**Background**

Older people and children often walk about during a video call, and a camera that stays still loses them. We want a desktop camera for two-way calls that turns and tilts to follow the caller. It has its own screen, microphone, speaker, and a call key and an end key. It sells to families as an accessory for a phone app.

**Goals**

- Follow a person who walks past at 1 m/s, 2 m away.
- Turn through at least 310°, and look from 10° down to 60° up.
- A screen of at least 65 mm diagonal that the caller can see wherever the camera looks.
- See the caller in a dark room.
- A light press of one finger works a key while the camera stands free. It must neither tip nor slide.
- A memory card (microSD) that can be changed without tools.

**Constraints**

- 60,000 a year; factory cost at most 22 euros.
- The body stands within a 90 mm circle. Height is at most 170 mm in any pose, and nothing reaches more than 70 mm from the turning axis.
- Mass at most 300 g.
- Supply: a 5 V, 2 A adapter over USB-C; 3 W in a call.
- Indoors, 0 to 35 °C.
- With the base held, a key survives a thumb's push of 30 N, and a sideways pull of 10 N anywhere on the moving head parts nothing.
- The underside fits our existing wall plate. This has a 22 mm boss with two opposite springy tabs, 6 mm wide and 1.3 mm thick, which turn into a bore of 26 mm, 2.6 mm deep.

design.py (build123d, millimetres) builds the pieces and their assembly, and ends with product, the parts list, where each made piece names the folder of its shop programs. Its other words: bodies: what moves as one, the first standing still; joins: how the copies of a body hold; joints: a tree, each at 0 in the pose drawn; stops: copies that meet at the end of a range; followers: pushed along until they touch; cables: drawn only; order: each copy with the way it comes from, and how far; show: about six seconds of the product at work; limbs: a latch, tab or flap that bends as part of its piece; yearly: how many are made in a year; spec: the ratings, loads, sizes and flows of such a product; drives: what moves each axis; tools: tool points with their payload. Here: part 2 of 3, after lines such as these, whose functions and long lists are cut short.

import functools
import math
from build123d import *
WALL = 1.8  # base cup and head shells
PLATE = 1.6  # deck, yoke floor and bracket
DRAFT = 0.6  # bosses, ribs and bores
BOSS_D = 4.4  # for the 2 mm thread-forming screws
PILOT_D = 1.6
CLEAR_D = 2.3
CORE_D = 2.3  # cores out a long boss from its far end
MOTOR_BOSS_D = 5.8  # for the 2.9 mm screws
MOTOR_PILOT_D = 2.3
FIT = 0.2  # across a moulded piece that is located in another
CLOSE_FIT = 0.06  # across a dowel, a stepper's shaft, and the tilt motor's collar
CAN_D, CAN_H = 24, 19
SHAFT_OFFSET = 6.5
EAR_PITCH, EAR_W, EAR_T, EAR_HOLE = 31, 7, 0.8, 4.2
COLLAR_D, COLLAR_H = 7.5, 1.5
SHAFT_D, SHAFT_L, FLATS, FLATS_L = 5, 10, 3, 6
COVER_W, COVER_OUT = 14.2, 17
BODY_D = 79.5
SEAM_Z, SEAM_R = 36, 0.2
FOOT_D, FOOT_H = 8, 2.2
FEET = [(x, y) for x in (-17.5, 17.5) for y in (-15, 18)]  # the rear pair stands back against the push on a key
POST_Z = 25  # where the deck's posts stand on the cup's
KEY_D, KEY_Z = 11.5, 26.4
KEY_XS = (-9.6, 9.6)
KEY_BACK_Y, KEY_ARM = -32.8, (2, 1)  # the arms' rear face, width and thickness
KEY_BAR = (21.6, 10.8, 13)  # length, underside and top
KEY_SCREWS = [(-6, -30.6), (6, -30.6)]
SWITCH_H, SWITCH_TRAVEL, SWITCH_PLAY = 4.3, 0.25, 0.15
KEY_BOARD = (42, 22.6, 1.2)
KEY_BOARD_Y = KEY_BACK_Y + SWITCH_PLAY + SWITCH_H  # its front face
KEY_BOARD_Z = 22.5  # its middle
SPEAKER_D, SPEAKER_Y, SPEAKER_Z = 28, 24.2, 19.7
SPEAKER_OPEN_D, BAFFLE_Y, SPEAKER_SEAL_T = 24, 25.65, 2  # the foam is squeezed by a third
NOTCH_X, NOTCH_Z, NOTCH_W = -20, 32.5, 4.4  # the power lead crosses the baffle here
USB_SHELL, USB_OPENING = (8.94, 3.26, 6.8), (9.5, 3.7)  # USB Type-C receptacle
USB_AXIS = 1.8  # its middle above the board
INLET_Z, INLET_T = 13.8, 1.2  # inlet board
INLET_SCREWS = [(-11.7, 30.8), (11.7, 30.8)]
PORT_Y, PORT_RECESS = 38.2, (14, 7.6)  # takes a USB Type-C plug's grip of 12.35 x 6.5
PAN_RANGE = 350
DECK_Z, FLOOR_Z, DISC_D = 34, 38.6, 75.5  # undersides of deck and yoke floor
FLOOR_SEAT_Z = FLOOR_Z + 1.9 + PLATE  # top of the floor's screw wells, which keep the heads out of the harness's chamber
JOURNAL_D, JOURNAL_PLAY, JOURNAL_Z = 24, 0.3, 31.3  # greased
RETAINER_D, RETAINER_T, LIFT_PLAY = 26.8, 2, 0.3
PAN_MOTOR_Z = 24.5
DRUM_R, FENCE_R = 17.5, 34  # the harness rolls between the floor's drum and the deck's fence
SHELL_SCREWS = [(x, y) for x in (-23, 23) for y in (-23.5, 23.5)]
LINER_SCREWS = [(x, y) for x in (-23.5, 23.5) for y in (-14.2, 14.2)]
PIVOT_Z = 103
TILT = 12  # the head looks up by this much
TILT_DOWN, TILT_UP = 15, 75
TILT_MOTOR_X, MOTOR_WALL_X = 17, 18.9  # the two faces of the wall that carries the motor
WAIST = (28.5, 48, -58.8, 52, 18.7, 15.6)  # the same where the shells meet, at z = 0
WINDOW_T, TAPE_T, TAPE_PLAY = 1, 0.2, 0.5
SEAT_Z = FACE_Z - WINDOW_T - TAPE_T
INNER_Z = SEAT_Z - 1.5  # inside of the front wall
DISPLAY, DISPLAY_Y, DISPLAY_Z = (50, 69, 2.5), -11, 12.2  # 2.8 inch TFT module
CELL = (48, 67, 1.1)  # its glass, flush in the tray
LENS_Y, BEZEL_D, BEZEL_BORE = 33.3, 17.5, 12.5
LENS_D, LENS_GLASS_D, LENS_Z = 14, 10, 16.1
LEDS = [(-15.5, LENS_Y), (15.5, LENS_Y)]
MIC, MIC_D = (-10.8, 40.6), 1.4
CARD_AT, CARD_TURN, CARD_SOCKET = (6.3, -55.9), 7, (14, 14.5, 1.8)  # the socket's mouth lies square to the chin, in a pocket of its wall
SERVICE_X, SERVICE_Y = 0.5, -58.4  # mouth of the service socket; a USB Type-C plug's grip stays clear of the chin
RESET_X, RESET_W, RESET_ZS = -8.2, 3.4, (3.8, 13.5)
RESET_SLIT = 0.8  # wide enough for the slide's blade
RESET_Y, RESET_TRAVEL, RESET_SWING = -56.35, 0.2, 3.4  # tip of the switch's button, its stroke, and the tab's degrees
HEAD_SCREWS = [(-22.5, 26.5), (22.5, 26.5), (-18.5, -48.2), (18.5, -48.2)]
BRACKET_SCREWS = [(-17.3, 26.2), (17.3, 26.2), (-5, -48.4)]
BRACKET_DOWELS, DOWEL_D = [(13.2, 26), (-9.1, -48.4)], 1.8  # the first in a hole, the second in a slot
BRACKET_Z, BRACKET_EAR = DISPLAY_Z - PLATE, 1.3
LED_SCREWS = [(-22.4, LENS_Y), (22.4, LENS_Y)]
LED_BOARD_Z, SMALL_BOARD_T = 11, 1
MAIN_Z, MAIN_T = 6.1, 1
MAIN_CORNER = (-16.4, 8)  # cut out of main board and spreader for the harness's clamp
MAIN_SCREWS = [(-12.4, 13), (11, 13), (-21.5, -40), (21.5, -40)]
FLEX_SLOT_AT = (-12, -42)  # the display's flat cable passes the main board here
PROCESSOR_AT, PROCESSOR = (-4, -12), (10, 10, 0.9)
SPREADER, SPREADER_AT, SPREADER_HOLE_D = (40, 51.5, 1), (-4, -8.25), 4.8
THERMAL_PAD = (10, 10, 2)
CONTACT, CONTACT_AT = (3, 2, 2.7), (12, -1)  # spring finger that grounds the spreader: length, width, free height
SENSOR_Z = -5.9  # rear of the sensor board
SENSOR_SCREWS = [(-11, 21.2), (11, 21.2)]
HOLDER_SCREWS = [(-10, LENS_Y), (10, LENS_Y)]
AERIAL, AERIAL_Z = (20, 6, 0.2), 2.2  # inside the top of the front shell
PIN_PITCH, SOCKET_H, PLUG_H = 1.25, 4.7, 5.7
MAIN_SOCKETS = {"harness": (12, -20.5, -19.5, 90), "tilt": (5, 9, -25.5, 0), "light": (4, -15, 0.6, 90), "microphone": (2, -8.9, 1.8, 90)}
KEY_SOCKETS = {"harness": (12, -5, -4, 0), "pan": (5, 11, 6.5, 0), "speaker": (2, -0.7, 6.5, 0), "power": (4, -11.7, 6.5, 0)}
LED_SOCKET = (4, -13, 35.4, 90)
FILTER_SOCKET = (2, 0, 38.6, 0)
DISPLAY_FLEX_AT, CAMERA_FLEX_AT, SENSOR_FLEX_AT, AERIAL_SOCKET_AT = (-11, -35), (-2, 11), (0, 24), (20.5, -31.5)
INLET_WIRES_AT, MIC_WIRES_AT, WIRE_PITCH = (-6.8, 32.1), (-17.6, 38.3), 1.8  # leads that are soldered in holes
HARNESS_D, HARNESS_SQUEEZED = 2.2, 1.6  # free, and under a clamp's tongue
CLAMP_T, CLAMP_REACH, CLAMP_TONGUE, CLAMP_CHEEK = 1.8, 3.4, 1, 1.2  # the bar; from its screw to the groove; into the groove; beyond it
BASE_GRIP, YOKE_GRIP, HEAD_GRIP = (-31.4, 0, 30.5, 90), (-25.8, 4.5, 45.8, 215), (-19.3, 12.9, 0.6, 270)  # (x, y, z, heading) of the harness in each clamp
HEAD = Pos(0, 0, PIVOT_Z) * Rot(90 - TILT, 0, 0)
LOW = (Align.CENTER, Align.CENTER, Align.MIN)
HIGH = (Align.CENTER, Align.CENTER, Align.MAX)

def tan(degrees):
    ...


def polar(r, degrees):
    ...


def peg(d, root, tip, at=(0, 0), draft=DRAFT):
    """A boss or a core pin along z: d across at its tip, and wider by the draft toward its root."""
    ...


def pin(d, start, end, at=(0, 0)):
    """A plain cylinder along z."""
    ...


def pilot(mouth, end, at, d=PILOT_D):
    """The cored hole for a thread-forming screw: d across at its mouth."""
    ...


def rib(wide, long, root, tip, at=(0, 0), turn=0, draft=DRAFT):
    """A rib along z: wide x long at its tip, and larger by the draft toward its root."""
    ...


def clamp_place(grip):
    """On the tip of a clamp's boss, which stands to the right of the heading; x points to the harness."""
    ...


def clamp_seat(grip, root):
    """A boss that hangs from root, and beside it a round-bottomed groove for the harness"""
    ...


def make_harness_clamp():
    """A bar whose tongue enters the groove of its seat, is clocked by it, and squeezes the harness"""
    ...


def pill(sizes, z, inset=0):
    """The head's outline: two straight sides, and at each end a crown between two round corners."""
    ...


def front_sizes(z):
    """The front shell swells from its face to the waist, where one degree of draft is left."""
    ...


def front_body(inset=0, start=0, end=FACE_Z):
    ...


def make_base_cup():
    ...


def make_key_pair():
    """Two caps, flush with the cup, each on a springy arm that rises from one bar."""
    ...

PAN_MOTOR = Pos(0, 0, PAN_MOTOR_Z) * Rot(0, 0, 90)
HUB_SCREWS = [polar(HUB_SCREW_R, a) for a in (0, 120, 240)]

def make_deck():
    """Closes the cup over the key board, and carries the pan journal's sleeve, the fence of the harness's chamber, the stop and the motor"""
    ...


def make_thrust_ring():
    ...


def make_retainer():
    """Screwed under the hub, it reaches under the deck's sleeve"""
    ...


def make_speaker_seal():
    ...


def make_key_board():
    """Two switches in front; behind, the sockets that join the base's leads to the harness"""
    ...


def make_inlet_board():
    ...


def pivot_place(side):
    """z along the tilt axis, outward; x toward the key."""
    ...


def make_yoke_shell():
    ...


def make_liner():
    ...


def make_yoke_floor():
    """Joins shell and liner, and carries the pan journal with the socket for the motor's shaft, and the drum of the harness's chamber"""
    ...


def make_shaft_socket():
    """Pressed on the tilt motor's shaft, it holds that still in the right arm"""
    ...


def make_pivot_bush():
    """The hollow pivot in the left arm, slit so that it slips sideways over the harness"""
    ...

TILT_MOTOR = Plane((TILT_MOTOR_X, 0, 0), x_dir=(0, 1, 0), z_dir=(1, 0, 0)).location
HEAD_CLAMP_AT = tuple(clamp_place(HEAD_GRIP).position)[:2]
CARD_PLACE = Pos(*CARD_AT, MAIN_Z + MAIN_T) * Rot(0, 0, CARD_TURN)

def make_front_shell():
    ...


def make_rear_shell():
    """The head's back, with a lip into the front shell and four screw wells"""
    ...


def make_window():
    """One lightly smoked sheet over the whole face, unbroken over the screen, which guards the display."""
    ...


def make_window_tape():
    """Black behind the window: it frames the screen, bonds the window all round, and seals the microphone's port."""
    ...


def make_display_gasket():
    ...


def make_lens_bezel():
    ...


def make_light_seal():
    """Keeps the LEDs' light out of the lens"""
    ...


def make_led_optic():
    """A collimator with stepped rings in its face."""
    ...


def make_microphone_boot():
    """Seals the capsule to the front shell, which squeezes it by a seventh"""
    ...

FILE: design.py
def make_bracket():
    """Holds the display in its pocket, and carries the main board, the camera, the tilt motor and the harness's clamp"""
    wide, long, _ = DISPLAY
    half, axis_z = EAR_PITCH / 2 + EAR_W / 2, -SHAFT_OFFSET
    tip, outer = axis_z - EAR_W / 2, MOTOR_WALL_X
    lean = (BRACKET_Z - tip) * tan(DRAFT)
    throat = (SHAFT_D + 0.3) / 2
    with BuildPart() as wall:  # the motor's wall: the shaft drops through a throat, then the collar slides into a close seat on the tilt axis
        with BuildSketch(Plane.YZ.offset(TILT_MOTOR_X - 1)) as section:
            Polygon((-half, tip), (half, tip), (half + lean, BRACKET_Z), (-half - lean, BRACKET_Z), align=None)
            fillet(section.vertices().group_by(Axis.Y)[0], 2)
            Circle((COLLAR_D + CLOSE_FIT) / 2, mode=Mode.SUBTRACT)
            Polygon((-throat, -2), (-throat - 1.5, tip), (throat + 1.5, tip), (throat, -2), align=None, mode=Mode.SUBTRACT)
        extrude(amount=outer - TILT_MOTOR_X + 1)
        with BuildSketch(Plane.XZ):  # square where the ears seat, drafted above
            Polygon((0, tip), (TILT_MOTOR_X, tip), (TILT_MOTOR_X, tip + EAR_W), (TILT_MOTOR_X - lean * 0.7, BRACKET_Z), (0, BRACKET_Z), align=None)
        extrude(amount=2 * half, both=True, mode=Mode.SUBTRACT)
        add(rib(2 * TILT_MOTOR_X + 0.3, CAN_D + 0.6, tip, BRACKET_Z), mode=Mode.SUBTRACT)
    with BuildPart() as bracket:
        with BuildSketch(Plane.XY.offset(BRACKET_Z)):
            with Locations((0, DISPLAY_Y - 0.2)):
                RectangleRounded(wide - 0.6, long - 0.6, 5)
            with Locations(*SENSOR_SCREWS, HEAD_CLAMP_AT):
                Circle(BOSS_D / 2 + 0.2)
            with Locations((outer, 0)):
                Rectangle(wide, 2 * half + 2, align=(Align.MIN, Align.CENTER), mode=Mode.SUBTRACT)
            with Locations((-4, -1), (-4, -21)):
                RectangleRounded(30, 16, 3, mode=Mode.SUBTRACT)
            with Locations((-0.5, -38.5)):
                RectangleRounded(33, 8.6, 2, mode=Mode.SUBTRACT)
        extrude(amount=PLATE)
        add([wall.part, clamp_seat(HEAD_GRIP, BRACKET_Z)])
        with Locations(Plane.YZ):
            add([peg(MOTOR_BOSS_D, outer - 0.1, TILT_MOTOR_X + 7.6, (y, axis_z)) for y in (-EAR_PITCH / 2, EAR_PITCH / 2)])
            add([pilot(TILT_MOTOR_X + 7.8, TILT_MOTOR_X - 0.5, (y, axis_z), MOTOR_PILOT_D) for y in (-EAR_PITCH / 2, EAR_PITCH / 2)], mode=Mode.SUBTRACT)
        with BuildSketch(Plane.XY.offset(BRACKET_Z)):  # three ears on the front shell's bosses, two of them with an eye for a dowel
            with Locations(*[(x, y - math.copysign(1.5, y)) for x, y in BRACKET_SCREWS]):
                SlotCenterToCenter(3, 5, rotation=90)
            with Locations(*[(x, y - math.copysign(1.5, y)) for x, y in BRACKET_DOWELS]):
                SlotCenterToCenter(3, 4.6, rotation=90)
            with Locations(BRACKET_DOWELS[0]):
                Circle((DOWEL_D + CLOSE_FIT) / 2, mode=Mode.SUBTRACT)
            with Locations(BRACKET_DOWELS[1]):
                SlotCenterToCenter(2 * FIT, DOWEL_D + CLOSE_FIT, rotation=73, mode=Mode.SUBTRACT)
            with Locations(*BRACKET_SCREWS):
                Circle(CLEAR_D / 2, mode=Mode.SUBTRACT)
        extrude(amount=-BRACKET_EAR)
        add([peg(BOSS_D, BRACKET_Z, MAIN_Z + MAIN_T, at) for at in MAIN_SCREWS] + [peg(BOSS_D, BRACKET_Z, SENSOR_Z + SMALL_BOARD_T, at) for at in SENSOR_SCREWS])
        add([pilot(MAIN_Z + MAIN_T, DISPLAY_Z, at) for at in MAIN_SCREWS] + [pilot(SENSOR_Z + SMALL_BOARD_T, 2, at) for at in SENSOR_SCREWS], mode=Mode.SUBTRACT)
        add([peg(CORE_D - 0.2, DISPLAY_Z, 1.5, at) for at in SENSOR_SCREWS] + [peg(CORE_D - 0.2, DISPLAY_Z, MAIN_Z, HEAD_CLAMP_AT)], mode=Mode.SUBTRACT)
    return bracket.part


def make_heat_spreader():
    with BuildPart() as spreader:
        with BuildSketch() as outline:
            with Locations(SPREADER_AT):
                Rectangle(*SPREADER[:2])
            with Locations(MAIN_CORNER):
                Rectangle(*SPREADER[:2], align=(Align.MAX, Align.MIN), mode=Mode.SUBTRACT)
            fillet(outline.vertices(), 2)
            with Locations(*MAIN_SCREWS[:2]):
                Circle(SPREADER_HOLE_D / 2, mode=Mode.SUBTRACT)
        extrude(amount=SPREADER[2])
    return spreader.part


def make_main_board():
    with BuildPart() as board:
        with BuildSketch() as outline:
            Polygon((MAIN_CORNER[0], 16.4), MAIN_CORNER, (-25, MAIN_CORNER[1]), (-25, -44.5), (-15.4, -44.5), (-15.4, -60), (15.4, -60), (15.4, -44.5), (25, -44.5), (25, -22), (16.2, -22), (16.2, 16.4), align=None)
            fillet(outline.vertices(), 1.5)
            add(Face(pill(front_sizes(MAIN_Z + MAIN_T), 0, WALL + 0.3)), mode=Mode.INTERSECT)
            with Locations(FLEX_SLOT_AT):
                SlotOverall(8.5, 1.4, mode=Mode.SUBTRACT)
            with Locations(*MAIN_SCREWS):
                Circle(1.1, mode=Mode.SUBTRACT)
        extrude(amount=MAIN_T)
    return board.part


def make_led_board():
    """Arches over the lens, with a white and an infrared LED on each side, and the microphone"""
    with BuildPart() as board:
        with BuildSketch():
            add(Face(pill(front_sizes(LED_BOARD_Z + SMALL_BOARD_T), 0, WALL + 0.3)))
            with Locations((0, LENS_Y - 4.1)):
                Rectangle(BODY_D, 2 * BODY_D, align=(Align.CENTER, Align.MAX), mode=Mode.SUBTRACT)
            with Locations((0, LENS_Y - 5)):
                SlotCenterToCenter(10, LENS_D + 0.8, rotation=90, mode=Mode.SUBTRACT)
            with Locations(*LED_SCREWS):
                Circle(1.1, mode=Mode.SUBTRACT)
        extrude(amount=SMALL_BOARD_T)
    return board.part


def make_sensor_board():
    with BuildPart() as board:
        with BuildSketch() as outline:
            with Locations((0, LENS_Y - 2.7)):
                Rectangle(30, 24)
            fillet(outline.vertices().group_by(Axis.Y)[-1], 4)
            fillet(outline.vertices().group_by(Axis.Y)[0], 1)
            with Locations(*SENSOR_SCREWS, *HOLDER_SCREWS):
                Circle(1.1, mode=Mode.SUBTRACT)
        extrude(amount=SMALL_BOARD_T)
    return board.part


# ---------------------------------------------------------------- bought parts

def make_motor_can():
    """24BYJ48 geared stepper: the ears' face on z = 0, the shaft on the z axis"""
    with BuildPart() as can:
        add(pin(CAN_D, 0, -CAN_H, (0, -SHAFT_OFFSET)))
        fillet(can.edges().group_by(Axis.Z)[0], 0.8)
        with BuildSketch():
            with Locations((0, -SHAFT_OFFSET)):
                SlotOverall(EAR_PITCH + EAR_W, EAR_W)
                with GridLocations(EAR_PITCH, 0, 2, 1):
                    Circle(EAR_HOLE / 2, mode=Mode.SUBTRACT)
        extrude(amount=-EAR_T)
        with Locations((0, -SHAFT_OFFSET)):  # the crimps that hold the lid
            with PolarLocations(CAN_D / 2 - 0.9, 4, 45):
                Box(1, 3, 0.4, align=HIGH, mode=Mode.SUBTRACT)
        add(pin(COLLAR_D, 0, COLLAR_H))
        add(pin(SHAFT_D + 0.1, COLLAR_H, -6), mode=Mode.SUBTRACT)
    return can.part


def make_motor_cover():
    with BuildPart() as cover:
        with Locations((0, -SHAFT_OFFSET - COVER_OUT, -CAN_H + 1)):
            Box(COVER_W, COVER_OUT, CAN_H - 1.2, align=(Align.CENTER, Align.MIN, Align.MIN))
        fillet(cover.edges().filter_by(Axis.Z), 1)
        add(pin(CAN_D, 0, -CAN_H, (0, -SHAFT_OFFSET)), mode=Mode.SUBTRACT)
    return cover.part


def make_motor_shaft():
    with BuildPart() as shaft:
        add(pin(SHAFT_D, -5.9, SHAFT_L))
        chamfer(shaft.edges().group_by(Axis.Z)[-1], 0.3)
        with Locations((0, 0, SHAFT_L)):
            with GridLocations(0, FLATS + 2, 1, 2):
                Box(SHAFT_D, 2, FLATS_L, align=HIGH, mode=Mode.SUBTRACT)
    return shaft.part


def make_screw(d, length):
    """Thread-forming pan head screw with a cross recess"""
    with BuildPart() as screw:
        with BuildSketch(Plane.XZ):
            Polygon((0, -length), (0.1 * d, -length), (d / 2, 0.8 * d - length), (d / 2, 0), (0.95 * d, 0), (0.95 * d, 0.48 * d), (0.65 * d, 0.83 * d), (0, 0.83 * d), align=None)
        revolve(axis=Axis.Z)
        with BuildSketch(Plane.XY.offset(0.83 * d)):
            Rectangle(d, d / 4)
            Rectangle(d / 4, d)
        extrude(amount=-d / 2, mode=Mode.SUBTRACT)
    return screw.part


def make_foot():
    with BuildPart() as foot:
        Cone(FOOT_D / 2 - 0.5, FOOT_D / 2, FOOT_H, align=LOW)
        fillet(foot.edges().group_by(Axis.Z)[0], 0.7)
    return foot.part


def make_speaker():
    """The rim's front on z = 0, the magnet toward -z"""
    r = SPEAKER_D / 2
    with BuildPart() as basket:
        with BuildSketch(Plane.XZ):
            Polygon((0, -2.6), (r - 3.4, -2.6), (r - 2.8, -0.6), (r - 2, -0.6), (r - 2, 0), (r, 0), (r, -1.1), (r - 2.3, -1.1), (r - 2.9, -3.1), (6.75, -3.1), (6.75, -5), (0, -5), align=None)
        revolve(axis=Axis.Z)
        with Locations((0, 0, -2.8)):
            with PolarLocations(8.8, 6):
                Cylinder(1.1, 1, mode=Mode.SUBTRACT)
        with Locations((0, -8.8, -3.1)):  # solder tags
            Box(5, 3, 0.6, align=HIGH)
    return basket.part


def make_speaker_cone():
    r = SPEAKER_D / 2 - 2
    line = [(0, -0.9), (2.5, -1.2), (4.8, -2), (r - 2.8, -0.6), (r - 1.8, -0.4), (r - 0.8, -0.6), (r, -0.6)]
    with BuildPart() as cone:
        with BuildSketch(Plane.XZ):
            Polygon(*line, *[(x, z + 0.25) for x, z in line[::-1]], align=None)
        revolve(axis=Axis.Z)
    return cone.part


def make_switch():
    """6 x 6 tactile switch on z = 0"""
    with BuildPart() as body:
        Box(6, 6, 3.5, align=LOW)
        with GridLocations(7.4, 4.5, 2, 2):
            Box(1.6, 0.7, 0.3, align=LOW)
        add(pin(3.7, 2.2, 3.5), mode=Mode.SUBTRACT)
    return body.part


def make_switch_button():
    with BuildPart() as button:
        add(pin(3.5, 2.2 + SWITCH_TRAVEL, SWITCH_H))
        chamfer(button.edges().group_by(Axis.Z)[-1], 0.15)
    return button.part


def make_reset_switch():
    """Side-push switch on z = 0; its button's tip is at the origin and points to -y"""
    with BuildPart() as body:
        with Locations((0, 2.05)):
            Box(3.5, 2.9, 1.35, align=LOW)
        with Locations((-1, 3.8), (1, 3.8), (-2, 2.9), (2, 2.9)):  # two contacts and two anchors
            Box(0.6, 0.8, 0.15, align=LOW)
        with Locations((0, 1.1, 0.2)):
            Box(1.8, 1.4, 0.95, align=LOW, mode=Mode.SUBTRACT)
    return body.part


def make_reset_button():
    with BuildPart() as button:
        with Locations((0, 0.8, 0.25)):
            Box(1.7, 1.6, 0.85, align=LOW)
    return button.part


def make_usb_socket():
    """USB Type-C receptacle on z = 0; its mouth is at the origin and faces -y."""
    wide, high, long = USB_SHELL
    with BuildPart() as socket:
        with BuildSketch(Plane.XZ):
            with Locations((0, USB_AXIS)):
                SlotOverall(wide, high)
        extrude(amount=-long)
        with Locations((0, long - 1.9)):  # the shell's four legs
            with GridLocations(wide - 0.5, 2.5, 2, 2):
                Box(0.3, 1.2, USB_AXIS, align=LOW)
        with BuildSketch(Plane.XZ):
            with Locations((0, USB_AXIS)):
                SlotOverall(8.34, 2.56)
        extrude(amount=-6.2, mode=Mode.SUBTRACT)
        with Locations((0, 4, USB_AXIS)):  # the tongue
            Box(6.69, 4.6, 0.7)
    return socket.part


def make_card_socket():
    """Push-push socket for a microSD card of 15 x 11 x 1, on z = 0; its mouth is at the origin and faces -y, and a latched card stands 1.7 out of it"""
    with BuildPart() as socket:
        Box(*CARD_SOCKET, align=(Align.CENTER, Align.MIN, Align.MIN))
        with Locations((0, 0, 0.45)):
            Box(11.2, CARD_SOCKET[1] - 0.2, 1.15, align=(Align.CENTER, Align.MIN, Align.MIN), mode=Mode.SUBTRACT)
    return socket.part


def socket_width(ways):
    return (ways - 1) * PIN_PITCH + 3


def make_socket(ways):
    """Upright 1.25 mm wire-to-board socket on z = 0, with a keyway"""
    wide = socket_width(ways)
    with BuildPart() as socket:
        Box(wide, 3.7, SOCKET_H, align=LOW)
        Box(wide + 3.4, 2.2, 0.3, align=LOW)  # solder tabs
        with Locations((0, 0, 1.2)):
            Box(wide - 1, 2.7, SOCKET_H, align=LOW, mode=Mode.SUBTRACT)
        with Locations((0, 1.6, 1.2)):
            Box(wide - 2.6, 1, SOCKET_H, align=LOW, mode=Mode.SUBTRACT)
    return socket.part


def make_plug(ways):
    """Its keyed plug"""
    wide = socket_width(ways)
    with BuildPart() as plug:
        with Locations((0, 0, 1.2)):
            Box(wide - 0.97, 2.73, PLUG_H - 1.2, align=LOW)
        with Locations((0, 1.5, 1.6)):
            Box(wide - 2.8, 0.6, PLUG_H - 1.6, align=LOW)
        with Locations((0, 0, PLUG_H)):
            Box(wide, 2.73, 0.7, align=HIGH)
    return plug.part


def make_display():
    """Backlight and steel tray of the 2.8 inch module"""
    with BuildPart() as display:
        with BuildSketch():
            with Locations((0, DISPLAY_Y)):
                RectangleRounded(*DISPLAY[:2], 1.5)
        extrude(amount=DISPLAY[2])
        add(make_screen(), mode=Mode.SUBTRACT)
    return display.part


def make_screen():
    """The module's glass cell."""
    with BuildPart() as screen:
        with Locations((0, DISPLAY_Y, DISPLAY[2])):
            Box(*CELL, align=HIGH)
    return screen.part


def make_lens():
    """Board lens with an M12 x 0.5 thread; its front is on z = 0."""
    r, glass = LENS_D / 2, LENS_GLASS_D / 2
    with BuildPart() as barrel:
        with BuildSketch(Plane.XZ):
            Polygon((0, -2.4), (glass + 0.6, -2.4), (glass + 0.6, -1.4), (glass, -1.4), (glass, -1), (glass + 1, 0), (r - 0.3, 0), (r, -0.3), (r, -5.5), (6, -5.5), (6, -15.5), (0, -15.5), align=None)
        revolve(axis=Axis.Z)
    return barrel.part


def make_lens_glass():
    r = LENS_GLASS_D / 2
    with BuildPart() as glass:
        with BuildSketch(Plane.XZ):
            with BuildLine():
                Polyline((0, 0), (0, -2.4), (r + 0.6, -2.4), (r + 0.6, -1.4), (r, -1.4), (r, -1.1))
                TangentArc((0, 0), (r, -1.1), tangent=(1, 0))
            make_face()
        revolve(axis=Axis.Z)
    return glass.part


def make_lens_holder():
    """M12 holder with a switched infrared filter, on z = 0"""
    with BuildPart() as holder:
        with BuildSketch():
            RectangleRounded(17, 17, 1)
            SlotCenterToCenter(2 * HOLDER_SCREWS[1][0], BOSS_D)
        extrude(amount=5)
        add(pin(LENS_D + 0.6, 5, 13.5))
        with Locations((0, -10.2, 1.5)):  # the filter's solenoid
            Box(10, 3.6, 4.5, align=LOW)
        Box(12, 12, 2.5, align=LOW, mode=Mode.SUBTRACT)
        add([pin(7, 0, 5), pin(12, 4.5, 13.5), *[pin(PILOT_D, 0, 5, (x, 0)) for x, _ in HOLDER_SCREWS]], mode=Mode.SUBTRACT)
    return holder.part


def make_microphone():
    """Electret capsule 4 x 1.5 on its two solder pads"""
    with BuildPart() as capsule:
        add([pin(4, 0.2, 1.7), pin(2.6, 1.7, 1.9), pin(0.9, 0, 0.2, (-0.85, 0)), pin(0.9, 0, 0.2, (0.85, 0))])
    return capsule.part


def make_ground_contact():
    """A strip folded back over its solder foot, on z = 0"""
    (long, wide, high), strip, r = CONTACT, 0.1, 0.5
    with BuildPart() as finger:
        with BuildSketch(Plane.XZ):
            with BuildLine() as line:
                FilletPolyline((long / 2, strip / 2), (-long / 2, strip / 2), (-long / 2, 2.2 * r), (long / 4, high + 0.1), (long / 2, high - 0.5), radius=r)
                offset(line.line, strip / 2, kind=Kind.INTERSECTION)
            make_face()
        extrude(amount=wide / 2, both=True)
    return finger.part


def make_aerial():
    """A flexible strip that follows the front shell's wall"""
    long, wide, thick = AERIAL
    with BuildPart() as aerial:
        with Locations((0, WAIST[1], AERIAL_Z)):
            Box(long, long, wide, align=LOW)
        add(front_body(WALL, -1, INNER_Z), mode=Mode.INTERSECT)
        add(front_body(WALL + thick, -1, INNER_Z), mode=Mode.SUBTRACT)
    return aerial.part


def make_flat(sizes):
    """A chip or a pad on z = 0"""
    with BuildPart() as flat:
        Box(*sizes, align=LOW)
    return flat.part


# ---------------------------------------------------------------- places

FLIP = Rot(0, 180, 0)
KEY_BOARD_AT = Pos(0, KEY_BOARD_Y + KEY_BOARD[2], KEY_BOARD_Z) * Rot(90, 0, 0)
MAIN_AT, LED_AT, SENSOR_AT = (HEAD * Pos(0, 0, z) for z in (MAIN_Z, LED_BOARD_Z, SENSOR_Z))
SPEAKER_AT = Pos(0, SPEAKER_Y, SPEAKER_Z) * Rot(-90, 0, 0) * Rot(0, 0, -90)
SWITCHES = [KEY_BOARD_AT * Pos(x, KEY_Z - KEY_BOARD_Z, KEY_BOARD[2]) for x in KEY_XS]
RESET_AT = MAIN_AT * Pos(RESET_X, RESET_Y) * FLIP
LENS_AT = HEAD * Pos(0, LENS_Y, LENS_Z)
MOTORS = [PAN_MOTOR, HEAD * TILT_MOTOR]
SHAFTS = [Pos(0, 0, PAN_MOTOR_Z), pivot_place(1) * Pos(0, 0, TILT_MOTOR_X)]
CLAMPS = {"base": clamp_place(BASE_GRIP), "yoke": clamp_place(YOKE_GRIP), "head": HEAD * clamp_place(HEAD_GRIP)}


def behind(board, socket):
    _, x, y, turn = socket
    return board * Pos(x, y) * Rot(0, 0, turn) * FLIP


SOCKETS = {
    12: [behind(KEY_BOARD_AT, KEY_SOCKETS["harness"]), behind(MAIN_AT, MAIN_SOCKETS["harness"])],
    5: [behind(KEY_BOARD_AT, KEY_SOCKETS["pan"]), behind(MAIN_AT, MAIN_SOCKETS["tilt"])],
    4: [behind(LED_AT, LED_SOCKET), behind(MAIN_AT, MAIN_SOCKETS["light"]), behind(KEY_BOARD_AT, KEY_SOCKETS["power"])],
    2: [behind(KEY_BOARD_AT, KEY_SOCKETS["speaker"]), behind(SENSOR_AT, FILTER_SOCKET), behind(MAIN_AT, MAIN_SOCKETS["microphone"])],
}


def from_below(places, z, frame=Location()):
    return [frame * Pos(*at, z) * FLIP for at in places]


def numbered(groups, piece):
    """The copies' names, group by group, in the order in which they are placed."""
    count = iter(range(1, 100))
    return {name: [f"{piece}-{next(count)}" for _ in places] for name, places in groups.items()}


BOARD_SCREW_PLACES = {
    "led": from_below(LED_SCREWS, 0, LED_AT),
    "main": from_below(MAIN_SCREWS, 0, MAIN_AT),
    "holder": from_below(HOLDER_SCREWS, 0, SENSOR_AT),
    "sensor": from_below(SENSOR_SCREWS, 0, SENSOR_AT),
}
CASE_SCREW_PLACES = {
    "cup": from_below(FEET, POST_Z - PLATE),
    "keys": [Pos(*at, KEY_BAR[1] + 1.2) for at in KEY_SCREWS],
    "inlet": [Pos(*at, INLET_Z + INLET_T) for at in INLET_SCREWS],
    "floor": from_below(SHELL_SCREWS + LINER_SCREWS, FLOOR_SEAT_Z - PLATE),
    "retainer": from_below(HUB_SCREWS, JOURNAL_Z - RETAINER_T),
    "bracket": from_below(BRACKET_SCREWS, BRACKET_Z - BRACKET_EAR, HEAD),
    "head": from_below(HEAD_SCREWS, -1.4, HEAD),
    **{f"{link} clamp": from_below([(0, 0)], -CLAMP_T, at) for link, at in CLAMPS.items()},
}
MOTOR_SCREW_PLACES = {name: from_below([(x, -SHAFT_OFFSET) for x in (-EAR_PITCH / 2, EAR_PITCH / 2)], -EAR_T, motor) for name, motor in zip(("pan", "tilt"), MOTORS)}

if __name__ == "__main__":
    can, cover, shaft = make_motor_can(), make_motor_cover(), make_motor_shaft()
    board_screw, case_screw, motor_screw = make_screw(2, 5), make_screw(2, 6), make_screw(2.9, 8)
    foot, optic, switch, button, clamp = make_foot(), make_led_optic(), make_switch(), make_switch_button(), make_harness_clamp()
    sockets, plugs = {n: make_socket(n) for n in SOCKETS}, {n: make_plug(n) for n in SOCKETS}
    assembly = Compound(children=[
        Location() * make_base_cup(),  # Base cup-1
        *[Pos(*at) * foot for at in FEET],  # Foot
        Location() * make_key_pair(),  # Key pair-1
        KEY_BOARD_AT * make_key_board(),  # Key board-1
        *[at * switch for at in SWITCHES],  # Key switch
        *[at * button for at in SWITCHES],  # Key switch button
        Pos(0, 0, INLET_Z) * make_inlet_board(),  # Inlet board-1
        Pos(0, PORT_Y - 0.2, INLET_Z + INLET_T) * Rot(0, 0, 180) * make_usb_socket(),  # Supply socket-1
        SPEAKER_AT * make_speaker(),  # Speaker-1
        SPEAKER_AT * make_speaker_cone(),  # Speaker cone-1
        SPEAKER_AT * make_speaker_seal(),  # Speaker seal-1
        Location() * make_deck(),  # Deck-1
        Pos(0, 0, DECK_Z + PLATE) * make_thrust_ring(),  # Thrust ring-1
        *[at * can for at in MOTORS],  # Stepper motor
        *[at * cover for at in MOTORS],  # Stepper cover
        *[at * shaft for at in SHAFTS],  # Stepper shaft
        Pos(0, 0, JOURNAL_Z - RETAINER_T) * make_retainer(),  # Retainer-1
        Location() * make_yoke_floor(),  # Yoke floor-1
        Location() * make_yoke_shell(),  # Yoke shell-1
        Location() * make_liner(),  # Liner-1
        pivot_place(1) * make_shaft_socket(),  # Shaft socket-1
        pivot_place(-1) * make_pivot_bush(),  # Pivot bush-1
        HEAD * make_front_shell(),  # Front shell-1
        HEAD * make_rear_shell(),  # Rear shell-1
        HEAD * Pos(0, 0, SEAT_Z + TAPE_T) * make_window(),  # Window-1
        HEAD * Pos(0, 0, SEAT_Z) * make_window_tape(),  # Window tape-1
        HEAD * Pos(0, 0, DISPLAY_Z) * make_display(),  # Display-1
        HEAD * Pos(0, 0, DISPLAY_Z) * make_screen(),  # Display glass-1
        HEAD * Pos(0, 0, DISPLAY_Z + DISPLAY[2]) * make_display_gasket(),  # Display gasket-1
        HEAD * Pos(0, LENS_Y) * make_lens_bezel(),  # Lens bezel-1
        LED_AT * Pos(0, LENS_Y, SMALL_BOARD_T) * make_light_seal(),  # Light seal-1
        *[HEAD * Pos(*at) * optic for at in LEDS],  # LED optic
        LED_AT * make_led_board(),  # LED board-1
        LED_AT * Pos(*MIC, SMALL_BOARD_T) * make_microphone(),  # Microphone-1
        HEAD * Pos(*MIC) * make_microphone_boot(),  # Microphone boot-1
        HEAD * make_bracket(),  # Bracket-1
        HEAD * Pos(0, 0, BRACKET_Z - SPREADER[2]) * make_heat_spreader(),  # Heat spreader-1
        MAIN_AT * Pos(*PROCESSOR_AT, MAIN_T + PROCESSOR[2]) * make_flat(THERMAL_PAD),  # Thermal pad-1
        MAIN_AT * make_main_board(),  # Main board-1
        MAIN_AT * Pos(*CONTACT_AT, MAIN_T) * make_ground_contact(),  # Ground contact-1
        MAIN_AT * Pos(*PROCESSOR_AT, MAIN_T) * make_flat(PROCESSOR),  # Processor-1
        MAIN_AT * Pos(SERVICE_X, SERVICE_Y) * FLIP * make_usb_socket(),  # Service socket-1
        HEAD * CARD_PLACE * make_card_socket(),  # Card socket-1
        RESET_AT * make_reset_switch(),  # Reset switch-1

        RESET_AT * make_reset_button(),  # Reset switch button-1
        SENSOR_AT * make_sensor_board(),  # Sensor board-1
        SENSOR_AT * Pos(0, LENS_Y, SMALL_BOARD_T) * make_lens_holder(),  # Lens holder-1
        LENS_AT * make_lens(),  # Lens-1
        LENS_AT * make_lens_glass(),  # Lens glass-1
        HEAD * make_aerial(),  # Aerial-1
        *[at * clamp for at in CLAMPS.values()],  # Harness clamp
        *[at * sockets[12] for at in SOCKETS[12]],  # Socket 12 way
        *[at * sockets[5] for at in SOCKETS[5]],  # Socket 5 way
        *[at * sockets[4] for at in SOCKETS[4]],  # Socket 4 way
        *[at * sockets[2] for at in SOCKETS[2]],  # Socket 2 way
        *[at * plugs[12] for at in SOCKETS[12]],  # Plug 12 way
        *[at * plugs[5] for at in SOCKETS[5]],  # Plug 5 way
        *[at * plugs[4] for at in SOCKETS[4]],  # Plug 4 way
        *[at * plugs[2] for at in SOCKETS[2]],  # Plug 2 way
        *[at * board_screw for places in BOARD_SCREW_PLACES.values() for at in places],  # Board screw
        *[at * case_screw for places in CASE_SCREW_PLACES.values() for at in places],  # Case screw
        *[at * motor_screw for places in MOTOR_SCREW_PLACES.values() for at in places],  # Motor screw
    ])


# ---------------------------------------------------------------- the product

def point(frame, *at):
    return list((frame * Pos(*at)).position)


def way(frame, *along):
    return list((frame * Pos(*along)).position - frame.position)


def run(body, frame, *stations):
    """Stations of a cable, each a place and a direction in a frame."""
    return [[body, point(frame, *at), way(frame, *along)] for at, along in stations]


def plugged(body, socket, leaving=1):
    return run(body, socket, ((0, 0, PLUG_H), (0, 0, leaving)))


def clamped(grip, sense=1):
    return grip[:3], (*polar(sense, grip[3]), 0)


def coiled(r, start, end, steps):
    """Stations on an arc about the pan axis, in the harness's chamber."""
    angles = [start + (end - start) * k / steps for k in range(steps + 1)]
    return [((*polar(r, a), CHAMBER_Z), (*polar(1, a + math.copysign(90, end - start)), 0)) for a in angles]


def leads(body, d, colours, *stations):
    """Wires side by side; a station is a frame, a place, a direction, and the step from one wire to the next."""
    shifted = lambda k: [run(body, frame, (Vector(at) + Vector(step) * (k - (len(colours) - 1) / 2), along))[0] for frame, at, along, step in stations]
    return [{"d": d, "finish": f"{colour} plastic", "through": shifted(k)} for k, colour in enumerate(colours)]


def into(socket, order=1):
    """The last station of such wires, on the back of their plug; pin 1 first, or last."""
    return socket, (0, 0, PLUG_H), DOWN, (order * PIN_PITCH, 0, 0)


def put(copies, source=None, travel=20):
    return {"put": [copies] if isinstance(copies, str) else copies, **({"from": source, "travel": travel} if source else {})}


def made(folder, material, finish):
    return {"folder": folder, "material": material, "finish": finish}


def bought(name, material, finish, grams, **more):
    return {"bought": name, "material": material, "finish": finish, "grams": grams, **more}


WORLD = Location()
UP, DOWN, LEFT, RIGHT, FRONT, REAR = [0, 0, 1], [0, 0, -1], [-1, 0, 0], [1, 0, 0], [0, -1, 0], [0, 1, 0]
FACE_SIDE, BACK_SIDE = way(HEAD, *UP), way(HEAD, *DOWN)
BOARD_SCREWS, CASE_SCREWS, MOTOR_SCREWS = numbered(BOARD_SCREW_PLACES, "Board screw"), numbered(CASE_SCREW_PLACES, "Case screw"), numbered(MOTOR_SCREW_PLACES, "Motor screw")
PAN_DRIVE, TILT_DRIVE = ([f"Stepper {part}-{k}" for part in ("motor", "cover", "shaft")] for k in (1, 2))
FOOT_COPIES = [f"Foot-{k + 1}" for k in range(len(FEET))]
ON_BOARD = {"Key board-1": ["12 way-1", "5 way-1", "4 way-3", "2 way-1"], "Main board-1": ["12 way-2", "5 way-2", "4 way-2", "2 way-3"], "LED board-1": ["4 way-1"], "Sensor board-1": ["2 way-2"]}
BOARD_SOCKETS, BOARD_PLUGS = ({board: [f"{part} {n}" for n in names] for board, names in ON_BOARD.items()} for part in ("Socket", "Plug"))
HEAD_BOARDS = ("Main board-1", "LED board-1", "Sensor board-1")
WHITE, GREY = "#f1f0ee plastic", "#8d8d8b plastic"
STEPPER = "24BYJ48 small geared stepper motor 5 V, 1:64, 70 ohm, with slip clutch, can 24 mm, shaft 5 mm"
LOUDSPEAKER = "small loudspeaker 28 x 5, 8 ohm, 2 W"
TACT = "tactile switch 6 x 6 x 4.3, surface mount, 0.7 N"
SIDE_TACT = "side-push tactile switch 3.5 x 2.9, surface mount, 1.6 N"
TFT = "2.8 inch TFT display module 240 x 320, SPI, 3.3 V 0.3 W"
BOARD_LENS = "board lens 3.6 mm, M12 x 0.5"
USB_C = "USB Type-C receptacle, 5 V 3 A"
KEY_ROOT = (KEY_BACK_Y - KEY_ARM[1] / 2, KEY_BAR[2])
KEY_SWING = round(math.degrees((SWITCH_PLAY + SWITCH_TRAVEL) / (KEY_Z + 1.3 - KEY_ROOT[1])), 1)  # at the top of the stem
SUPPLY_COLOURS, STEPPER_COLOURS = ("red", "black"), ("red", "orange", "yellow", "pink", "blue")
LEAD_OUT = (0, -SHAFT_OFFSET - COVER_OUT, -CAN_H + 3.5)  # where a stepper's leads leave its cover
CHAMBER_Z, LOOP_INNER_R, LOOP_OUTER_R = (DECK_Z + PLATE + FLOOR_Z) / 2, DRUM_R + (HARNESS_D + FIT) / 2, FENCE_R - (HARNESS_D + FIT) / 2
LOOP_R = (LOOP_OUTER_R - LOOP_INNER_R) / 2  # of the harness's rolling bend
CLAMP_COPIES = {link: f"Harness clamp-{k}" for k, link in enumerate(CLAMPS, 1)}

product = {
    "name": "Pan-tilt video call camera",
    "yearly": 60000,
    "pieces": {
        "Base cup": made("base_cup", "ABS", WHITE),
        "Key pair": made("key_pair", "ABS", WHITE),
        "Deck": made("deck", "ABS", "dark grey plastic"),
        "Thrust ring": made("thrust_ring", "acetal (POM)", "white plastic"),
        "Retainer": made("retainer", "acetal (POM)", "white plastic"),
        "Speaker seal": made("speaker_seal", "foam", "black foam"),
        "Key board": made("key_board", "FR4", "green"),
        "Inlet board": made("inlet_board", "FR4", "green"),
        "Yoke shell": made("yoke_shell", "ABS", WHITE),
        "Liner": made("liner", "ABS", GREY),
        "Yoke floor": made("yoke_floor", "ABS", "black plastic"),
        "Shaft socket": made("shaft_socket", "acetal (POM)", GREY),
        "Pivot bush": made("pivot_bush", "acetal (POM)", GREY),
        "Harness clamp": made("harness_clamp", "ABS", "black plastic"),
        "Front shell": made("front_shell", "ABS", WHITE),
        "Rear shell": made("rear_shell", "ABS", "#c4c4c2 plastic"),
        "Window": made("window", "acrylic", "#202020 clear plastic"),
        "Window tape": made("window_tape", "PET", "#2b2b29 plastic"),
        "Display gasket": made("display_gasket", "foam", "black foam"),
        "Lens bezel": made("lens_bezel", "ABS", "#141312 plastic"),
        "Light seal": made("light_seal", "foam", "black foam"),
        "LED optic": made("led_optic", "PC", "#b9bb78 clear plastic"),
        "Microphone boot": made("microphone_boot", "silicone", "black rubber"),
        "Bracket": made("bracket", "ABS", "black plastic"),
        "Heat spreader": made("heat_spreader", "aluminium 1050-H14", "aluminium"),
        "Main board": made("main_board", "FR4", "green"),
        "LED board": made("led_board", "FR4", "white"),
        "Sensor board": made("sensor_board", "FR4", "green"),
        "Foot": bought("stick-on rubber bumper, 8 across, 2.2 high", "polyurethane", "grey rubber", 0.11),
        "Stepper motor": bought(STEPPER, "zinc steel", "zinc steel", 25),
        "Stepper cover": bought(STEPPER, "abs", "blue plastic", 1),
        "Stepper shaft": bought(STEPPER, "brass", "brass", 2),
        "Speaker": bought(LOUDSPEAKER, "zinc steel", "zinc steel", 5.3),
        "Speaker cone": bought(LOUDSPEAKER, "polyester film", "black", 0.16, flexible=True),
        "Key switch": bought(TACT, "pa6", "black plastic", 0.25),
        "Key switch button": bought(TACT, "pom", "grey plastic", 0.03),
        "Reset switch": bought(SIDE_TACT, "pa6", "black plastic", 0.03),
        "Reset switch button": bought(SIDE_TACT, "pom", "grey plastic", 0.005),
        "Supply socket": bought(USB_C + ", 6 pins, through-hole legs", "stainless steel", "nickel", 0.6),
        "Service socket": bought(USB_C + ", 16 pins for USB 2.0, surface mount", "stainless steel", "nickel", 0.6),
        "Card socket": bought("push-push microSD socket, surface mount", "stainless steel", "stainless steel", 0.5),
        "Display": bought(TFT, "steel and acrylic", "stainless steel", 11),
        "Display glass": bought(TFT, "glass", "#5b6470 plastic", 9),
        "Lens": bought(BOARD_LENS, "aluminium", "#262626 paint", 3.2, threads=[{"male": True, "d": 12, "pitch": 0.5, "from": [0, 0, -5.5], "to": [0, 0, -15.5]}]),
        "Lens glass": bought(BOARD_LENS, "glass", "#05070c plastic", 0.3),
        "Lens holder": bought("M12 lens holder with switched infrared filter, 3.3 V, 20 mm screw pitch", "pbt", "black plastic", 3,
                              threads=[{"male": False, "d": 12, "pitch": 0.5, "from": [0, 0, 13.5], "to": [0, 0, 4.5]}]),
        "Microphone": bought("4015 electret microphone with solder pads, 2 V", "aluminium", "aluminium", 0.05),
        "Processor": bought("camera processor QFN-88, H.265, 64 MB in the package, 0.7 W", "epoxy", "black plastic", 0.25),
        "Thermal pad": bought("self-adhesive soft thermal pad 10 x 10 x 2, 2 W/mK", "silicone", "light blue rubber", 0.5),
        "Ground contact": bought("surface-mount spring finger 3 x 2 x 2.7, gold plated", "phosphor bronze", "gold", 0.012, flexible=True),
        "Aerial": bought("self-adhesive flexible 2.4 GHz aerial 20 x 6, with 80 mm of U.FL lead", "polyimide", "black", 0.2, flexible=True),
        **{f"Socket {n} way": bought(f"1.25 mm wire-to-board socket, upright, {n} way, 1 A a pin", "pa6", "#e8e0c8 plastic", round(0.08 + 0.025 * n, 2)) for n in SOCKETS},
        **{f"Plug {n} way": bought(f"1.25 mm keyed crimp plug, {n} way, 1 A a pin", "pa6", "white plastic", round(0.03 + 0.02 * n, 2)) for n in SOCKETS},
        "Board screw": {"bought": "TAPPING 2x5"},
        "Case screw": {"bought": "TAPPING 2x6"},
        "Motor screw": {"bought": "TAPPING 2.9x8"},
    },
    "bodies": {
        "base": ["Base cup-1"],
        "yoke": ["Yoke floor-1", "Yoke shell-1", "Liner-1", "Retainer-1", "Shaft socket-1", "Pivot bush-1", "Stepper shaft-1", "Stepper shaft-2", *CASE_SCREWS["floor"], *CASE_SCREWS["retainer"],
                 CLAMP_COPIES["yoke"], *CASE_SCREWS["yoke clamp"]],
        "head": ["Front shell-1", "Rear shell-1", "Window-1", "Window tape-1", "Display-1", "Display glass-1", "Display gasket-1", "Lens bezel-1", "Light seal-1", "LED optic-1", "LED optic-2",
                 "Microphone-1", "Microphone boot-1", "Bracket-1", "Heat spreader-1", "Thermal pad-1", "Ground contact-1", "Processor-1", "Service socket-1", "Reset switch-1", "Lens holder-1", "Lens-1", "Lens glass-1",
                 "Card socket-1", "Aerial-1", CLAMP_COPIES["head"], *CASE_SCREWS["head clamp"], *TILT_DRIVE[:2], *HEAD_BOARDS, *[c for board in HEAD_BOARDS for c in BOARD_SOCKETS[board] + BOARD_PLUGS[board]],
                 *[c for name in ("led", "main", "holder", "sensor") for c in BOARD_SCREWS[name]], *CASE_SCREWS["bracket"], *CASE_SCREWS["head"], *MOTOR_SCREWS["tilt"]],
        "call button": ["Key switch button-1"],
        "end button": ["Key switch button-2"],
        "reset button": ["Reset switch button-1"],
    },
    "joins": [
        *[[foot, "Base cup-1", "glue"] for foot in FOOT_COPIES],
        *[[socket, board, "solder"] for board, names in BOARD_SOCKETS.items() for socket in names],
        *[[f"Plug {n}", f"Socket {n}", "press"] for names in ON_BOARD.values() for n in names],  # a friction lock holds each plug, and a hand pulls it
        ["Key switch-1", "Key board-1", "solder"], ["Key switch-2", "Key board-1", "solder"], ["Supply socket-1", "Inlet board-1", "solder"],
        ["Processor-1", "Main board-1", "solder"], ["Service socket-1", "Main board-1", "solder"], ["Reset switch-1", "Main board-1", "solder"], ["Ground contact-1", "Main board-1", "solder"],
        ["Microphone-1", "LED board-1", "solder"], ["Speaker seal-1", "Speaker-1", "glue"], ["Window tape-1", "Front shell-1", "glue"], ["Window-1", "Window tape-1", "glue"], ["Lens bezel-1", "Front shell-1", "glue"],
        ["Display gasket-1", "Display glass-1", "glue"], ["Aerial-1", "Front shell-1", "glue"], ["Thermal pad-1", "Processor-1", "glue"], ["Card socket-1", "Main board-1", "solder"],
        [PAN_DRIVE[2], "Yoke floor-1", "press"], [TILT_DRIVE[2], "Shaft socket-1", "press"], ["Shaft socket-1", "Liner-1", "press"], ["Pivot bush-1", "Liner-1", "press"],
        ["Lens-1", "Lens holder-1", "glue"],  # a drop on the thread keeps the focus
    ],
    "joints": [
        {"name": "pan", "type": "hinge", "on": "base", "moves": "yoke", "at": [0, 0, SEAM_Z], "axis": UP, "range": [-PAN_RANGE / 2, PAN_RANGE / 2]},
        {"name": "tilt", "type": "hinge", "on": "yoke", "moves": "head", "at": [0, 0, PIVOT_Z], "axis": LEFT, "range": [-TILT_DOWN - TILT, TILT_UP - TILT]},
        *[{"name": f"{name} switch", "type": "slide", "on": "base", "moves": f"{name} button", "at": point(at, 0, 0, SWITCH_H), "axis": REAR, "range": [0, SWITCH_TRAVEL]}
          for name, at in zip(("call", "end"), SWITCHES)],
        {"name": "reset switch", "type": "slide", "on": "head", "moves": "reset button", "at": point(RESET_AT, 0, 0, 0.7), "axis": way(HEAD, *REAR), "range": [0, RESET_TRAVEL]},
    ],
    "stops": [
        *[{"joint": "pan", "at": end, "between": ["Yoke floor-1", "Deck-1"]} for end in (-PAN_RANGE / 2, PAN_RANGE / 2)],
        *[{"joint": "tilt", "at": end - TILT, "between": [shell, pivot]}
          for end, shell in ((-TILT_DOWN, "Front shell-1"), (TILT_UP, "Rear shell-1")) for pivot in ("Shaft socket-1", "Pivot bush-1")],
    ],
    "limbs": [
        *[{"name": f"{name} key", "of": "Key pair-1", "box": [[x - KEY_D / 2 - 1, -BODY_D / 2 - 1, KEY_ROOT[1]], [x + KEY_D / 2 + 1, KEY_BACK_Y + 1, KEY_Z + KEY_D]],
           "at": [x, *KEY_ROOT], "axis": LEFT, "range": [0, KEY_SWING]} for name, x in zip(("call", "end"), KEY_XS)],
        {"name": "reset tab", "of": "Front shell-1", "box": [[RESET_X - (RESET_W + RESET_SLIT) / 2, WAIST[2], RESET_ZS[0] - RESET_SLIT / 2], [RESET_X + (RESET_W + RESET_SLIT) / 2, WAIST[2] + 5, RESET_ZS[1] - 0.4]],
         "at": point(HEAD, RESET_X, RESET_Y + 0.5, RESET_ZS[1]), "axis": RIGHT, "range": [0, RESET_SWING]},
    ],
    "followers": [
        *[{"joint": f"{name} switch", "between": [f"Key switch button-{k + 1}", f"{name} key"], "toward": -1} for k, name in enumerate(("call", "end"))],
        {"joint": "reset switch", "between": ["Reset switch button-1", "reset tab"], "toward": -1},
    ],
    # The steppers' shafts drive the joints directly. After its own gearing a stepper pulls in 25 mN m at 5 V, and 20 at the 4 V that its Darlington driver leaves.
    "drives": [
        {"joint": "pan", "by": [PAN_DRIVE[0], PAN_DRIVE[2]], "rated": 0.02, "peak": 0.025, "speed": 44, "brake": False},
        {"joint": "tilt", "by": [TILT_DRIVE[0], TILT_DRIVE[2]], "rated": 0.02, "peak": 0.025, "speed": 44, "brake": False},
    ],
    "tools": [{"on": "Lens-1", "at": point(LENS_AT, 0, 0, 0), "payload_kg": 0}],
    # Rails: 5 V, 1.2 A at most, from a USB adapter through the supply socket and a 1.5 A resettable fuse on the inlet board, then by two pairs of wires to the
    #   key board and two pairs in the harness to the main board. The service socket feeds the same rail through a fuse and a diode, and carries USB 2.0 data.
    #   Step-down converters start in turn: 0.9 V 0.5 A (core), 1.8 V 0.15 A (memory, clock and camera pins), 3.3 V 0.5 A (Wi-Fi, display, flash, card, sensor board);
    #   a supervisor on the last then frees the processor. A linear 2.8 V regulator feeds only microphone and codec. The sensor board makes its own 2.8 V, 1.8 V and 1.2 V.
    # Pan stepper, 0.12 A: channels 1 to 4 of the ULN2803A, by the harness, the key board and its own lead. Tilt stepper, 0.12 A: channels 5 to 8, by its own lead.
    # Speaker: PAM8302A, by the harness and the speaker lead. Call and end keys: processor inputs, by the harness. Reset key: a processor input.
    # White LEDs, 0.09 A, and infrared LEDs, 0.07 A: a switch each, by the light lead. Microphone: balanced input, by its own twisted pair.
    # Image sensor: the camera's flat cable. Infrared filter: DRV8837, by the same cable and the filter lead.
    # Display: its own flat cable. Aerial: coaxial lead. There are no brakes, encoders or stop button; each axis homes against its stop.
    "cables": [
        {"d": HARNESS_D, "finish": "black rubber", "through": [
            # a tail of 100 mm from the key board to the deck's clamp
            *plugged("base", SOCKETS[12][0]),
            *run("base", WORLD, ((-9, -6, 16.5), (-0.2, 1, -0.15)), ((-13, 5, 13.5), (-0.5, 1, -0.2)), ((-22, 11, 12.5), LEFT), ((-30, 3, 13.5), (0, -1, 0.1)), ((-29.5, -10, 16), (0, -1, 0.15)),
                 ((-29.8, -16.5, 23.3), UP), ((-31.2, -9.3, 30.5), (-0.1, 1, 0)), clamped(BASE_GRIP),
                 # up into the chamber, along the fence, through a rolling bend that travels 63 degrees each way, and back round the drum
                 ((*polar(31.2, 160), 33.6), (0.35, 0.94, 0.55)), *coiled(LOOP_OUTER_R, 135, 0, 5), ((LOOP_INNER_R + LOOP_R, -LOOP_R, CHAMBER_Z), LEFT)),
            *run("yoke", WORLD, *coiled(LOOP_INNER_R, 0, 122, 4),
                 # up through the floor to the liner's clamp, up the middle of the left arm, and through the bush
                 ((-18.1, 10.3, 41.6), (-0.82, -0.57, 1)), clamped(YOKE_GRIP), ((-32.4, 0, 53.8), UP), ((-32.8, 0, PIVOT_Z - 6.7), UP)),
            *run("head", HEAD, ((-26.1, 0, 0), RIGHT), ((-19.3, 6.8, 0.6), REAR), clamped(HEAD_GRIP, -1), ((-18.6, 20.8, -6.8), DOWN), ((-18.6, 13.5, -14), FRONT), ((-20.3, -12.3, -12.5), FRONT), ((-20.5, -19.5, -5.3), UP)),
            *plugged("head", SOCKETS[12][1], -1)]},
        # power lead, from the inlet board to the key board
        *leads("base", 1, ("red", "red", "black", "black"),
               (WORLD, (*INLET_WIRES_AT, INLET_Z + INLET_T), UP, (0, WIRE_PITCH, 0)), (WORLD, (-12, 32.2, 29.5), (-1, 0, 0.9), (0, 1.1, 0)),
               (WORLD, (NOTCH_X, BAFFLE_Y + 0.6, NOTCH_Z + 0.7), FRONT, (-1.05, 0, 0)), (WORLD, (-24, 16, 28), (-0.1, -1, -0.6), (-1.05, 0, 0)),
               (WORLD, (-21, -1, 23), (0.7, -1, 0), (-0.9, -0.7, 0)), (WORLD, (-11.7, -14, 27.8), (0.1, -1, 0.4), (-1.1, 0, 0)), into(SOCKETS[4][2])),
        # speaker lead
        *leads("base", 0.8, SUPPLY_COLOURS,
               (SPEAKER_AT, (0, -8.8, -3.7), DOWN, (2.4, 0, 0)), (WORLD, (-13, 6, 19.5), FRONT, (0, 0, 1)), (WORLD, (-6, -11, 23), (0.6, -1, 0.6), (0.6, 0.3, 0.8)), into(SOCKETS[2][0], -1)),
        # pan stepper's lead of 120 mm, folded into the right side of the cup; a half twist brings the red common to pin 1
        *leads("base", 1, STEPPER_COLOURS,
               (PAN_MOTOR, LEAD_OUT, FRONT, (1.1, 0, 0)),
               *[(WORLD, at, along, (-1.1, 0, 0)) for at, along in (((29.5, 6, 11), (0, 1, 0.3)), ((28.5, 15, 16.5), UP), ((29, 10, 21), FRONT), ((29, -11, 19), FRONT), ((28.5, -15.5, 23.5), UP),
                                                                    ((29, -11, 28), REAR), ((29.5, 3, 28), REAR))],
               (WORLD, (23.5, 9, 28), LEFT, (0, -1.1, 0)), (WORLD, (17.5, 3, 28), FRONT, (1.1, 0, 0)), (WORLD, (15.2, -6, 28.4), (-0.4, -1, 0), (0.6, 0, 1.2)),
               (WORLD, (12.2, -14.5, 28.6), (-0.1, -1, 0), (-0.8, 0, 1)), into(SOCKETS[5][0])),
        # tilt stepper's lead
        *leads("head", 1, STEPPER_COLOURS,
               (HEAD * TILT_MOTOR, LEAD_OUT, FRONT, (1.1, 0, 0)), (HEAD, (-1.7, 0, -26.7), LEFT, (0, 1.1, 0)), (HEAD, (-8, -7, -25), (0, -1, 0.2), (-1.1, 0, 0)),
               (HEAD, (0, -22, -19), (0.7, -0.7, 0.7), (-0.9, -0.9, 0)), (HEAD, (9, -25.5, -6), UP, (-1.25, 0, 0)), into(SOCKETS[5][1])),
        # light lead, pin 1 to pin 1, with a half twist
        *leads("head", 0.7, (*SUPPLY_COLOURS, "white", "green"),
               (SOCKETS[4][0], (0, 0, PLUG_H), UP, (PIN_PITCH, 0, 0)), (HEAD, (-14.8, 29, 0.5), FRONT, (0, 0, 0.9)), (HEAD, (-15.3, 18, -1.5), FRONT, (1.2, 0, 0)),
               (HEAD, (-14.9, 7, -4.4), FRONT, (0, 0, -0.8)), (SOCKETS[4][1], (0, 0, PLUG_H), DOWN, (PIN_PITCH, 0, 0))),
        # microphone's twisted pair
        *leads("head", 0.6, SUPPLY_COLOURS,
               (LED_AT, (*MIC_WIRES_AT, 0), DOWN, (0, WIRE_PITCH, 0)), (HEAD, (-17, 31, 4.5), FRONT, (0, 0, -0.7)), (HEAD, (-14.9, 20, 3), (0.2, -1, -0.1), (0, 0, -0.7)),
               (HEAD, (-10, 7, -3), (0.2, -1, -0.1), (0, 0, -0.7)), into(SOCKETS[2][2])),
        # infrared filter's lead
        *leads("head", 0.6, SUPPLY_COLOURS,
               (HEAD, (3.5, LENS_Y - 10.2, SENSOR_Z + 7), UP, (-0.8, 0, 0)), (HEAD, (10, 26.4, 4.5), (1, 0.4, 0), (0, 0, 0.7)), (HEAD, (17, 29, -7), DOWN, (0.7, 0, 0)),
               (HEAD, (6, 37, -15), (-1, 0.4, 0), (0, 0, -0.7)), into(SOCKETS[2][1])),
        {"d": 0.3, "finish": "white plastic", "through": run(
            "head", HEAD, ((CAMERA_FLEX_AT[0], CAMERA_FLEX_AT[1] + 4.4, MAIN_Z - 1), REAR), ((-1.6, 18.5, 2), DOWN), ((-0.6, 15, -3.5), DOWN),
            ((SENSOR_FLEX_AT[0], SENSOR_FLEX_AT[1] - 4.4, SENSOR_Z - 1), REAR))},
        # display's flat cable, 12 ways
        {"d": 0.3, "finish": "#c8872a plastic", "through": run(
            "head", HEAD, ((*FLEX_SLOT_AT, DISPLAY_Z), DOWN), ((*FLEX_SLOT_AT, MAIN_Z + 0.3), DOWN), ((DISPLAY_FLEX_AT[0], DISPLAY_FLEX_AT[1] - 4.4, MAIN_Z - 1.2), REAR))},
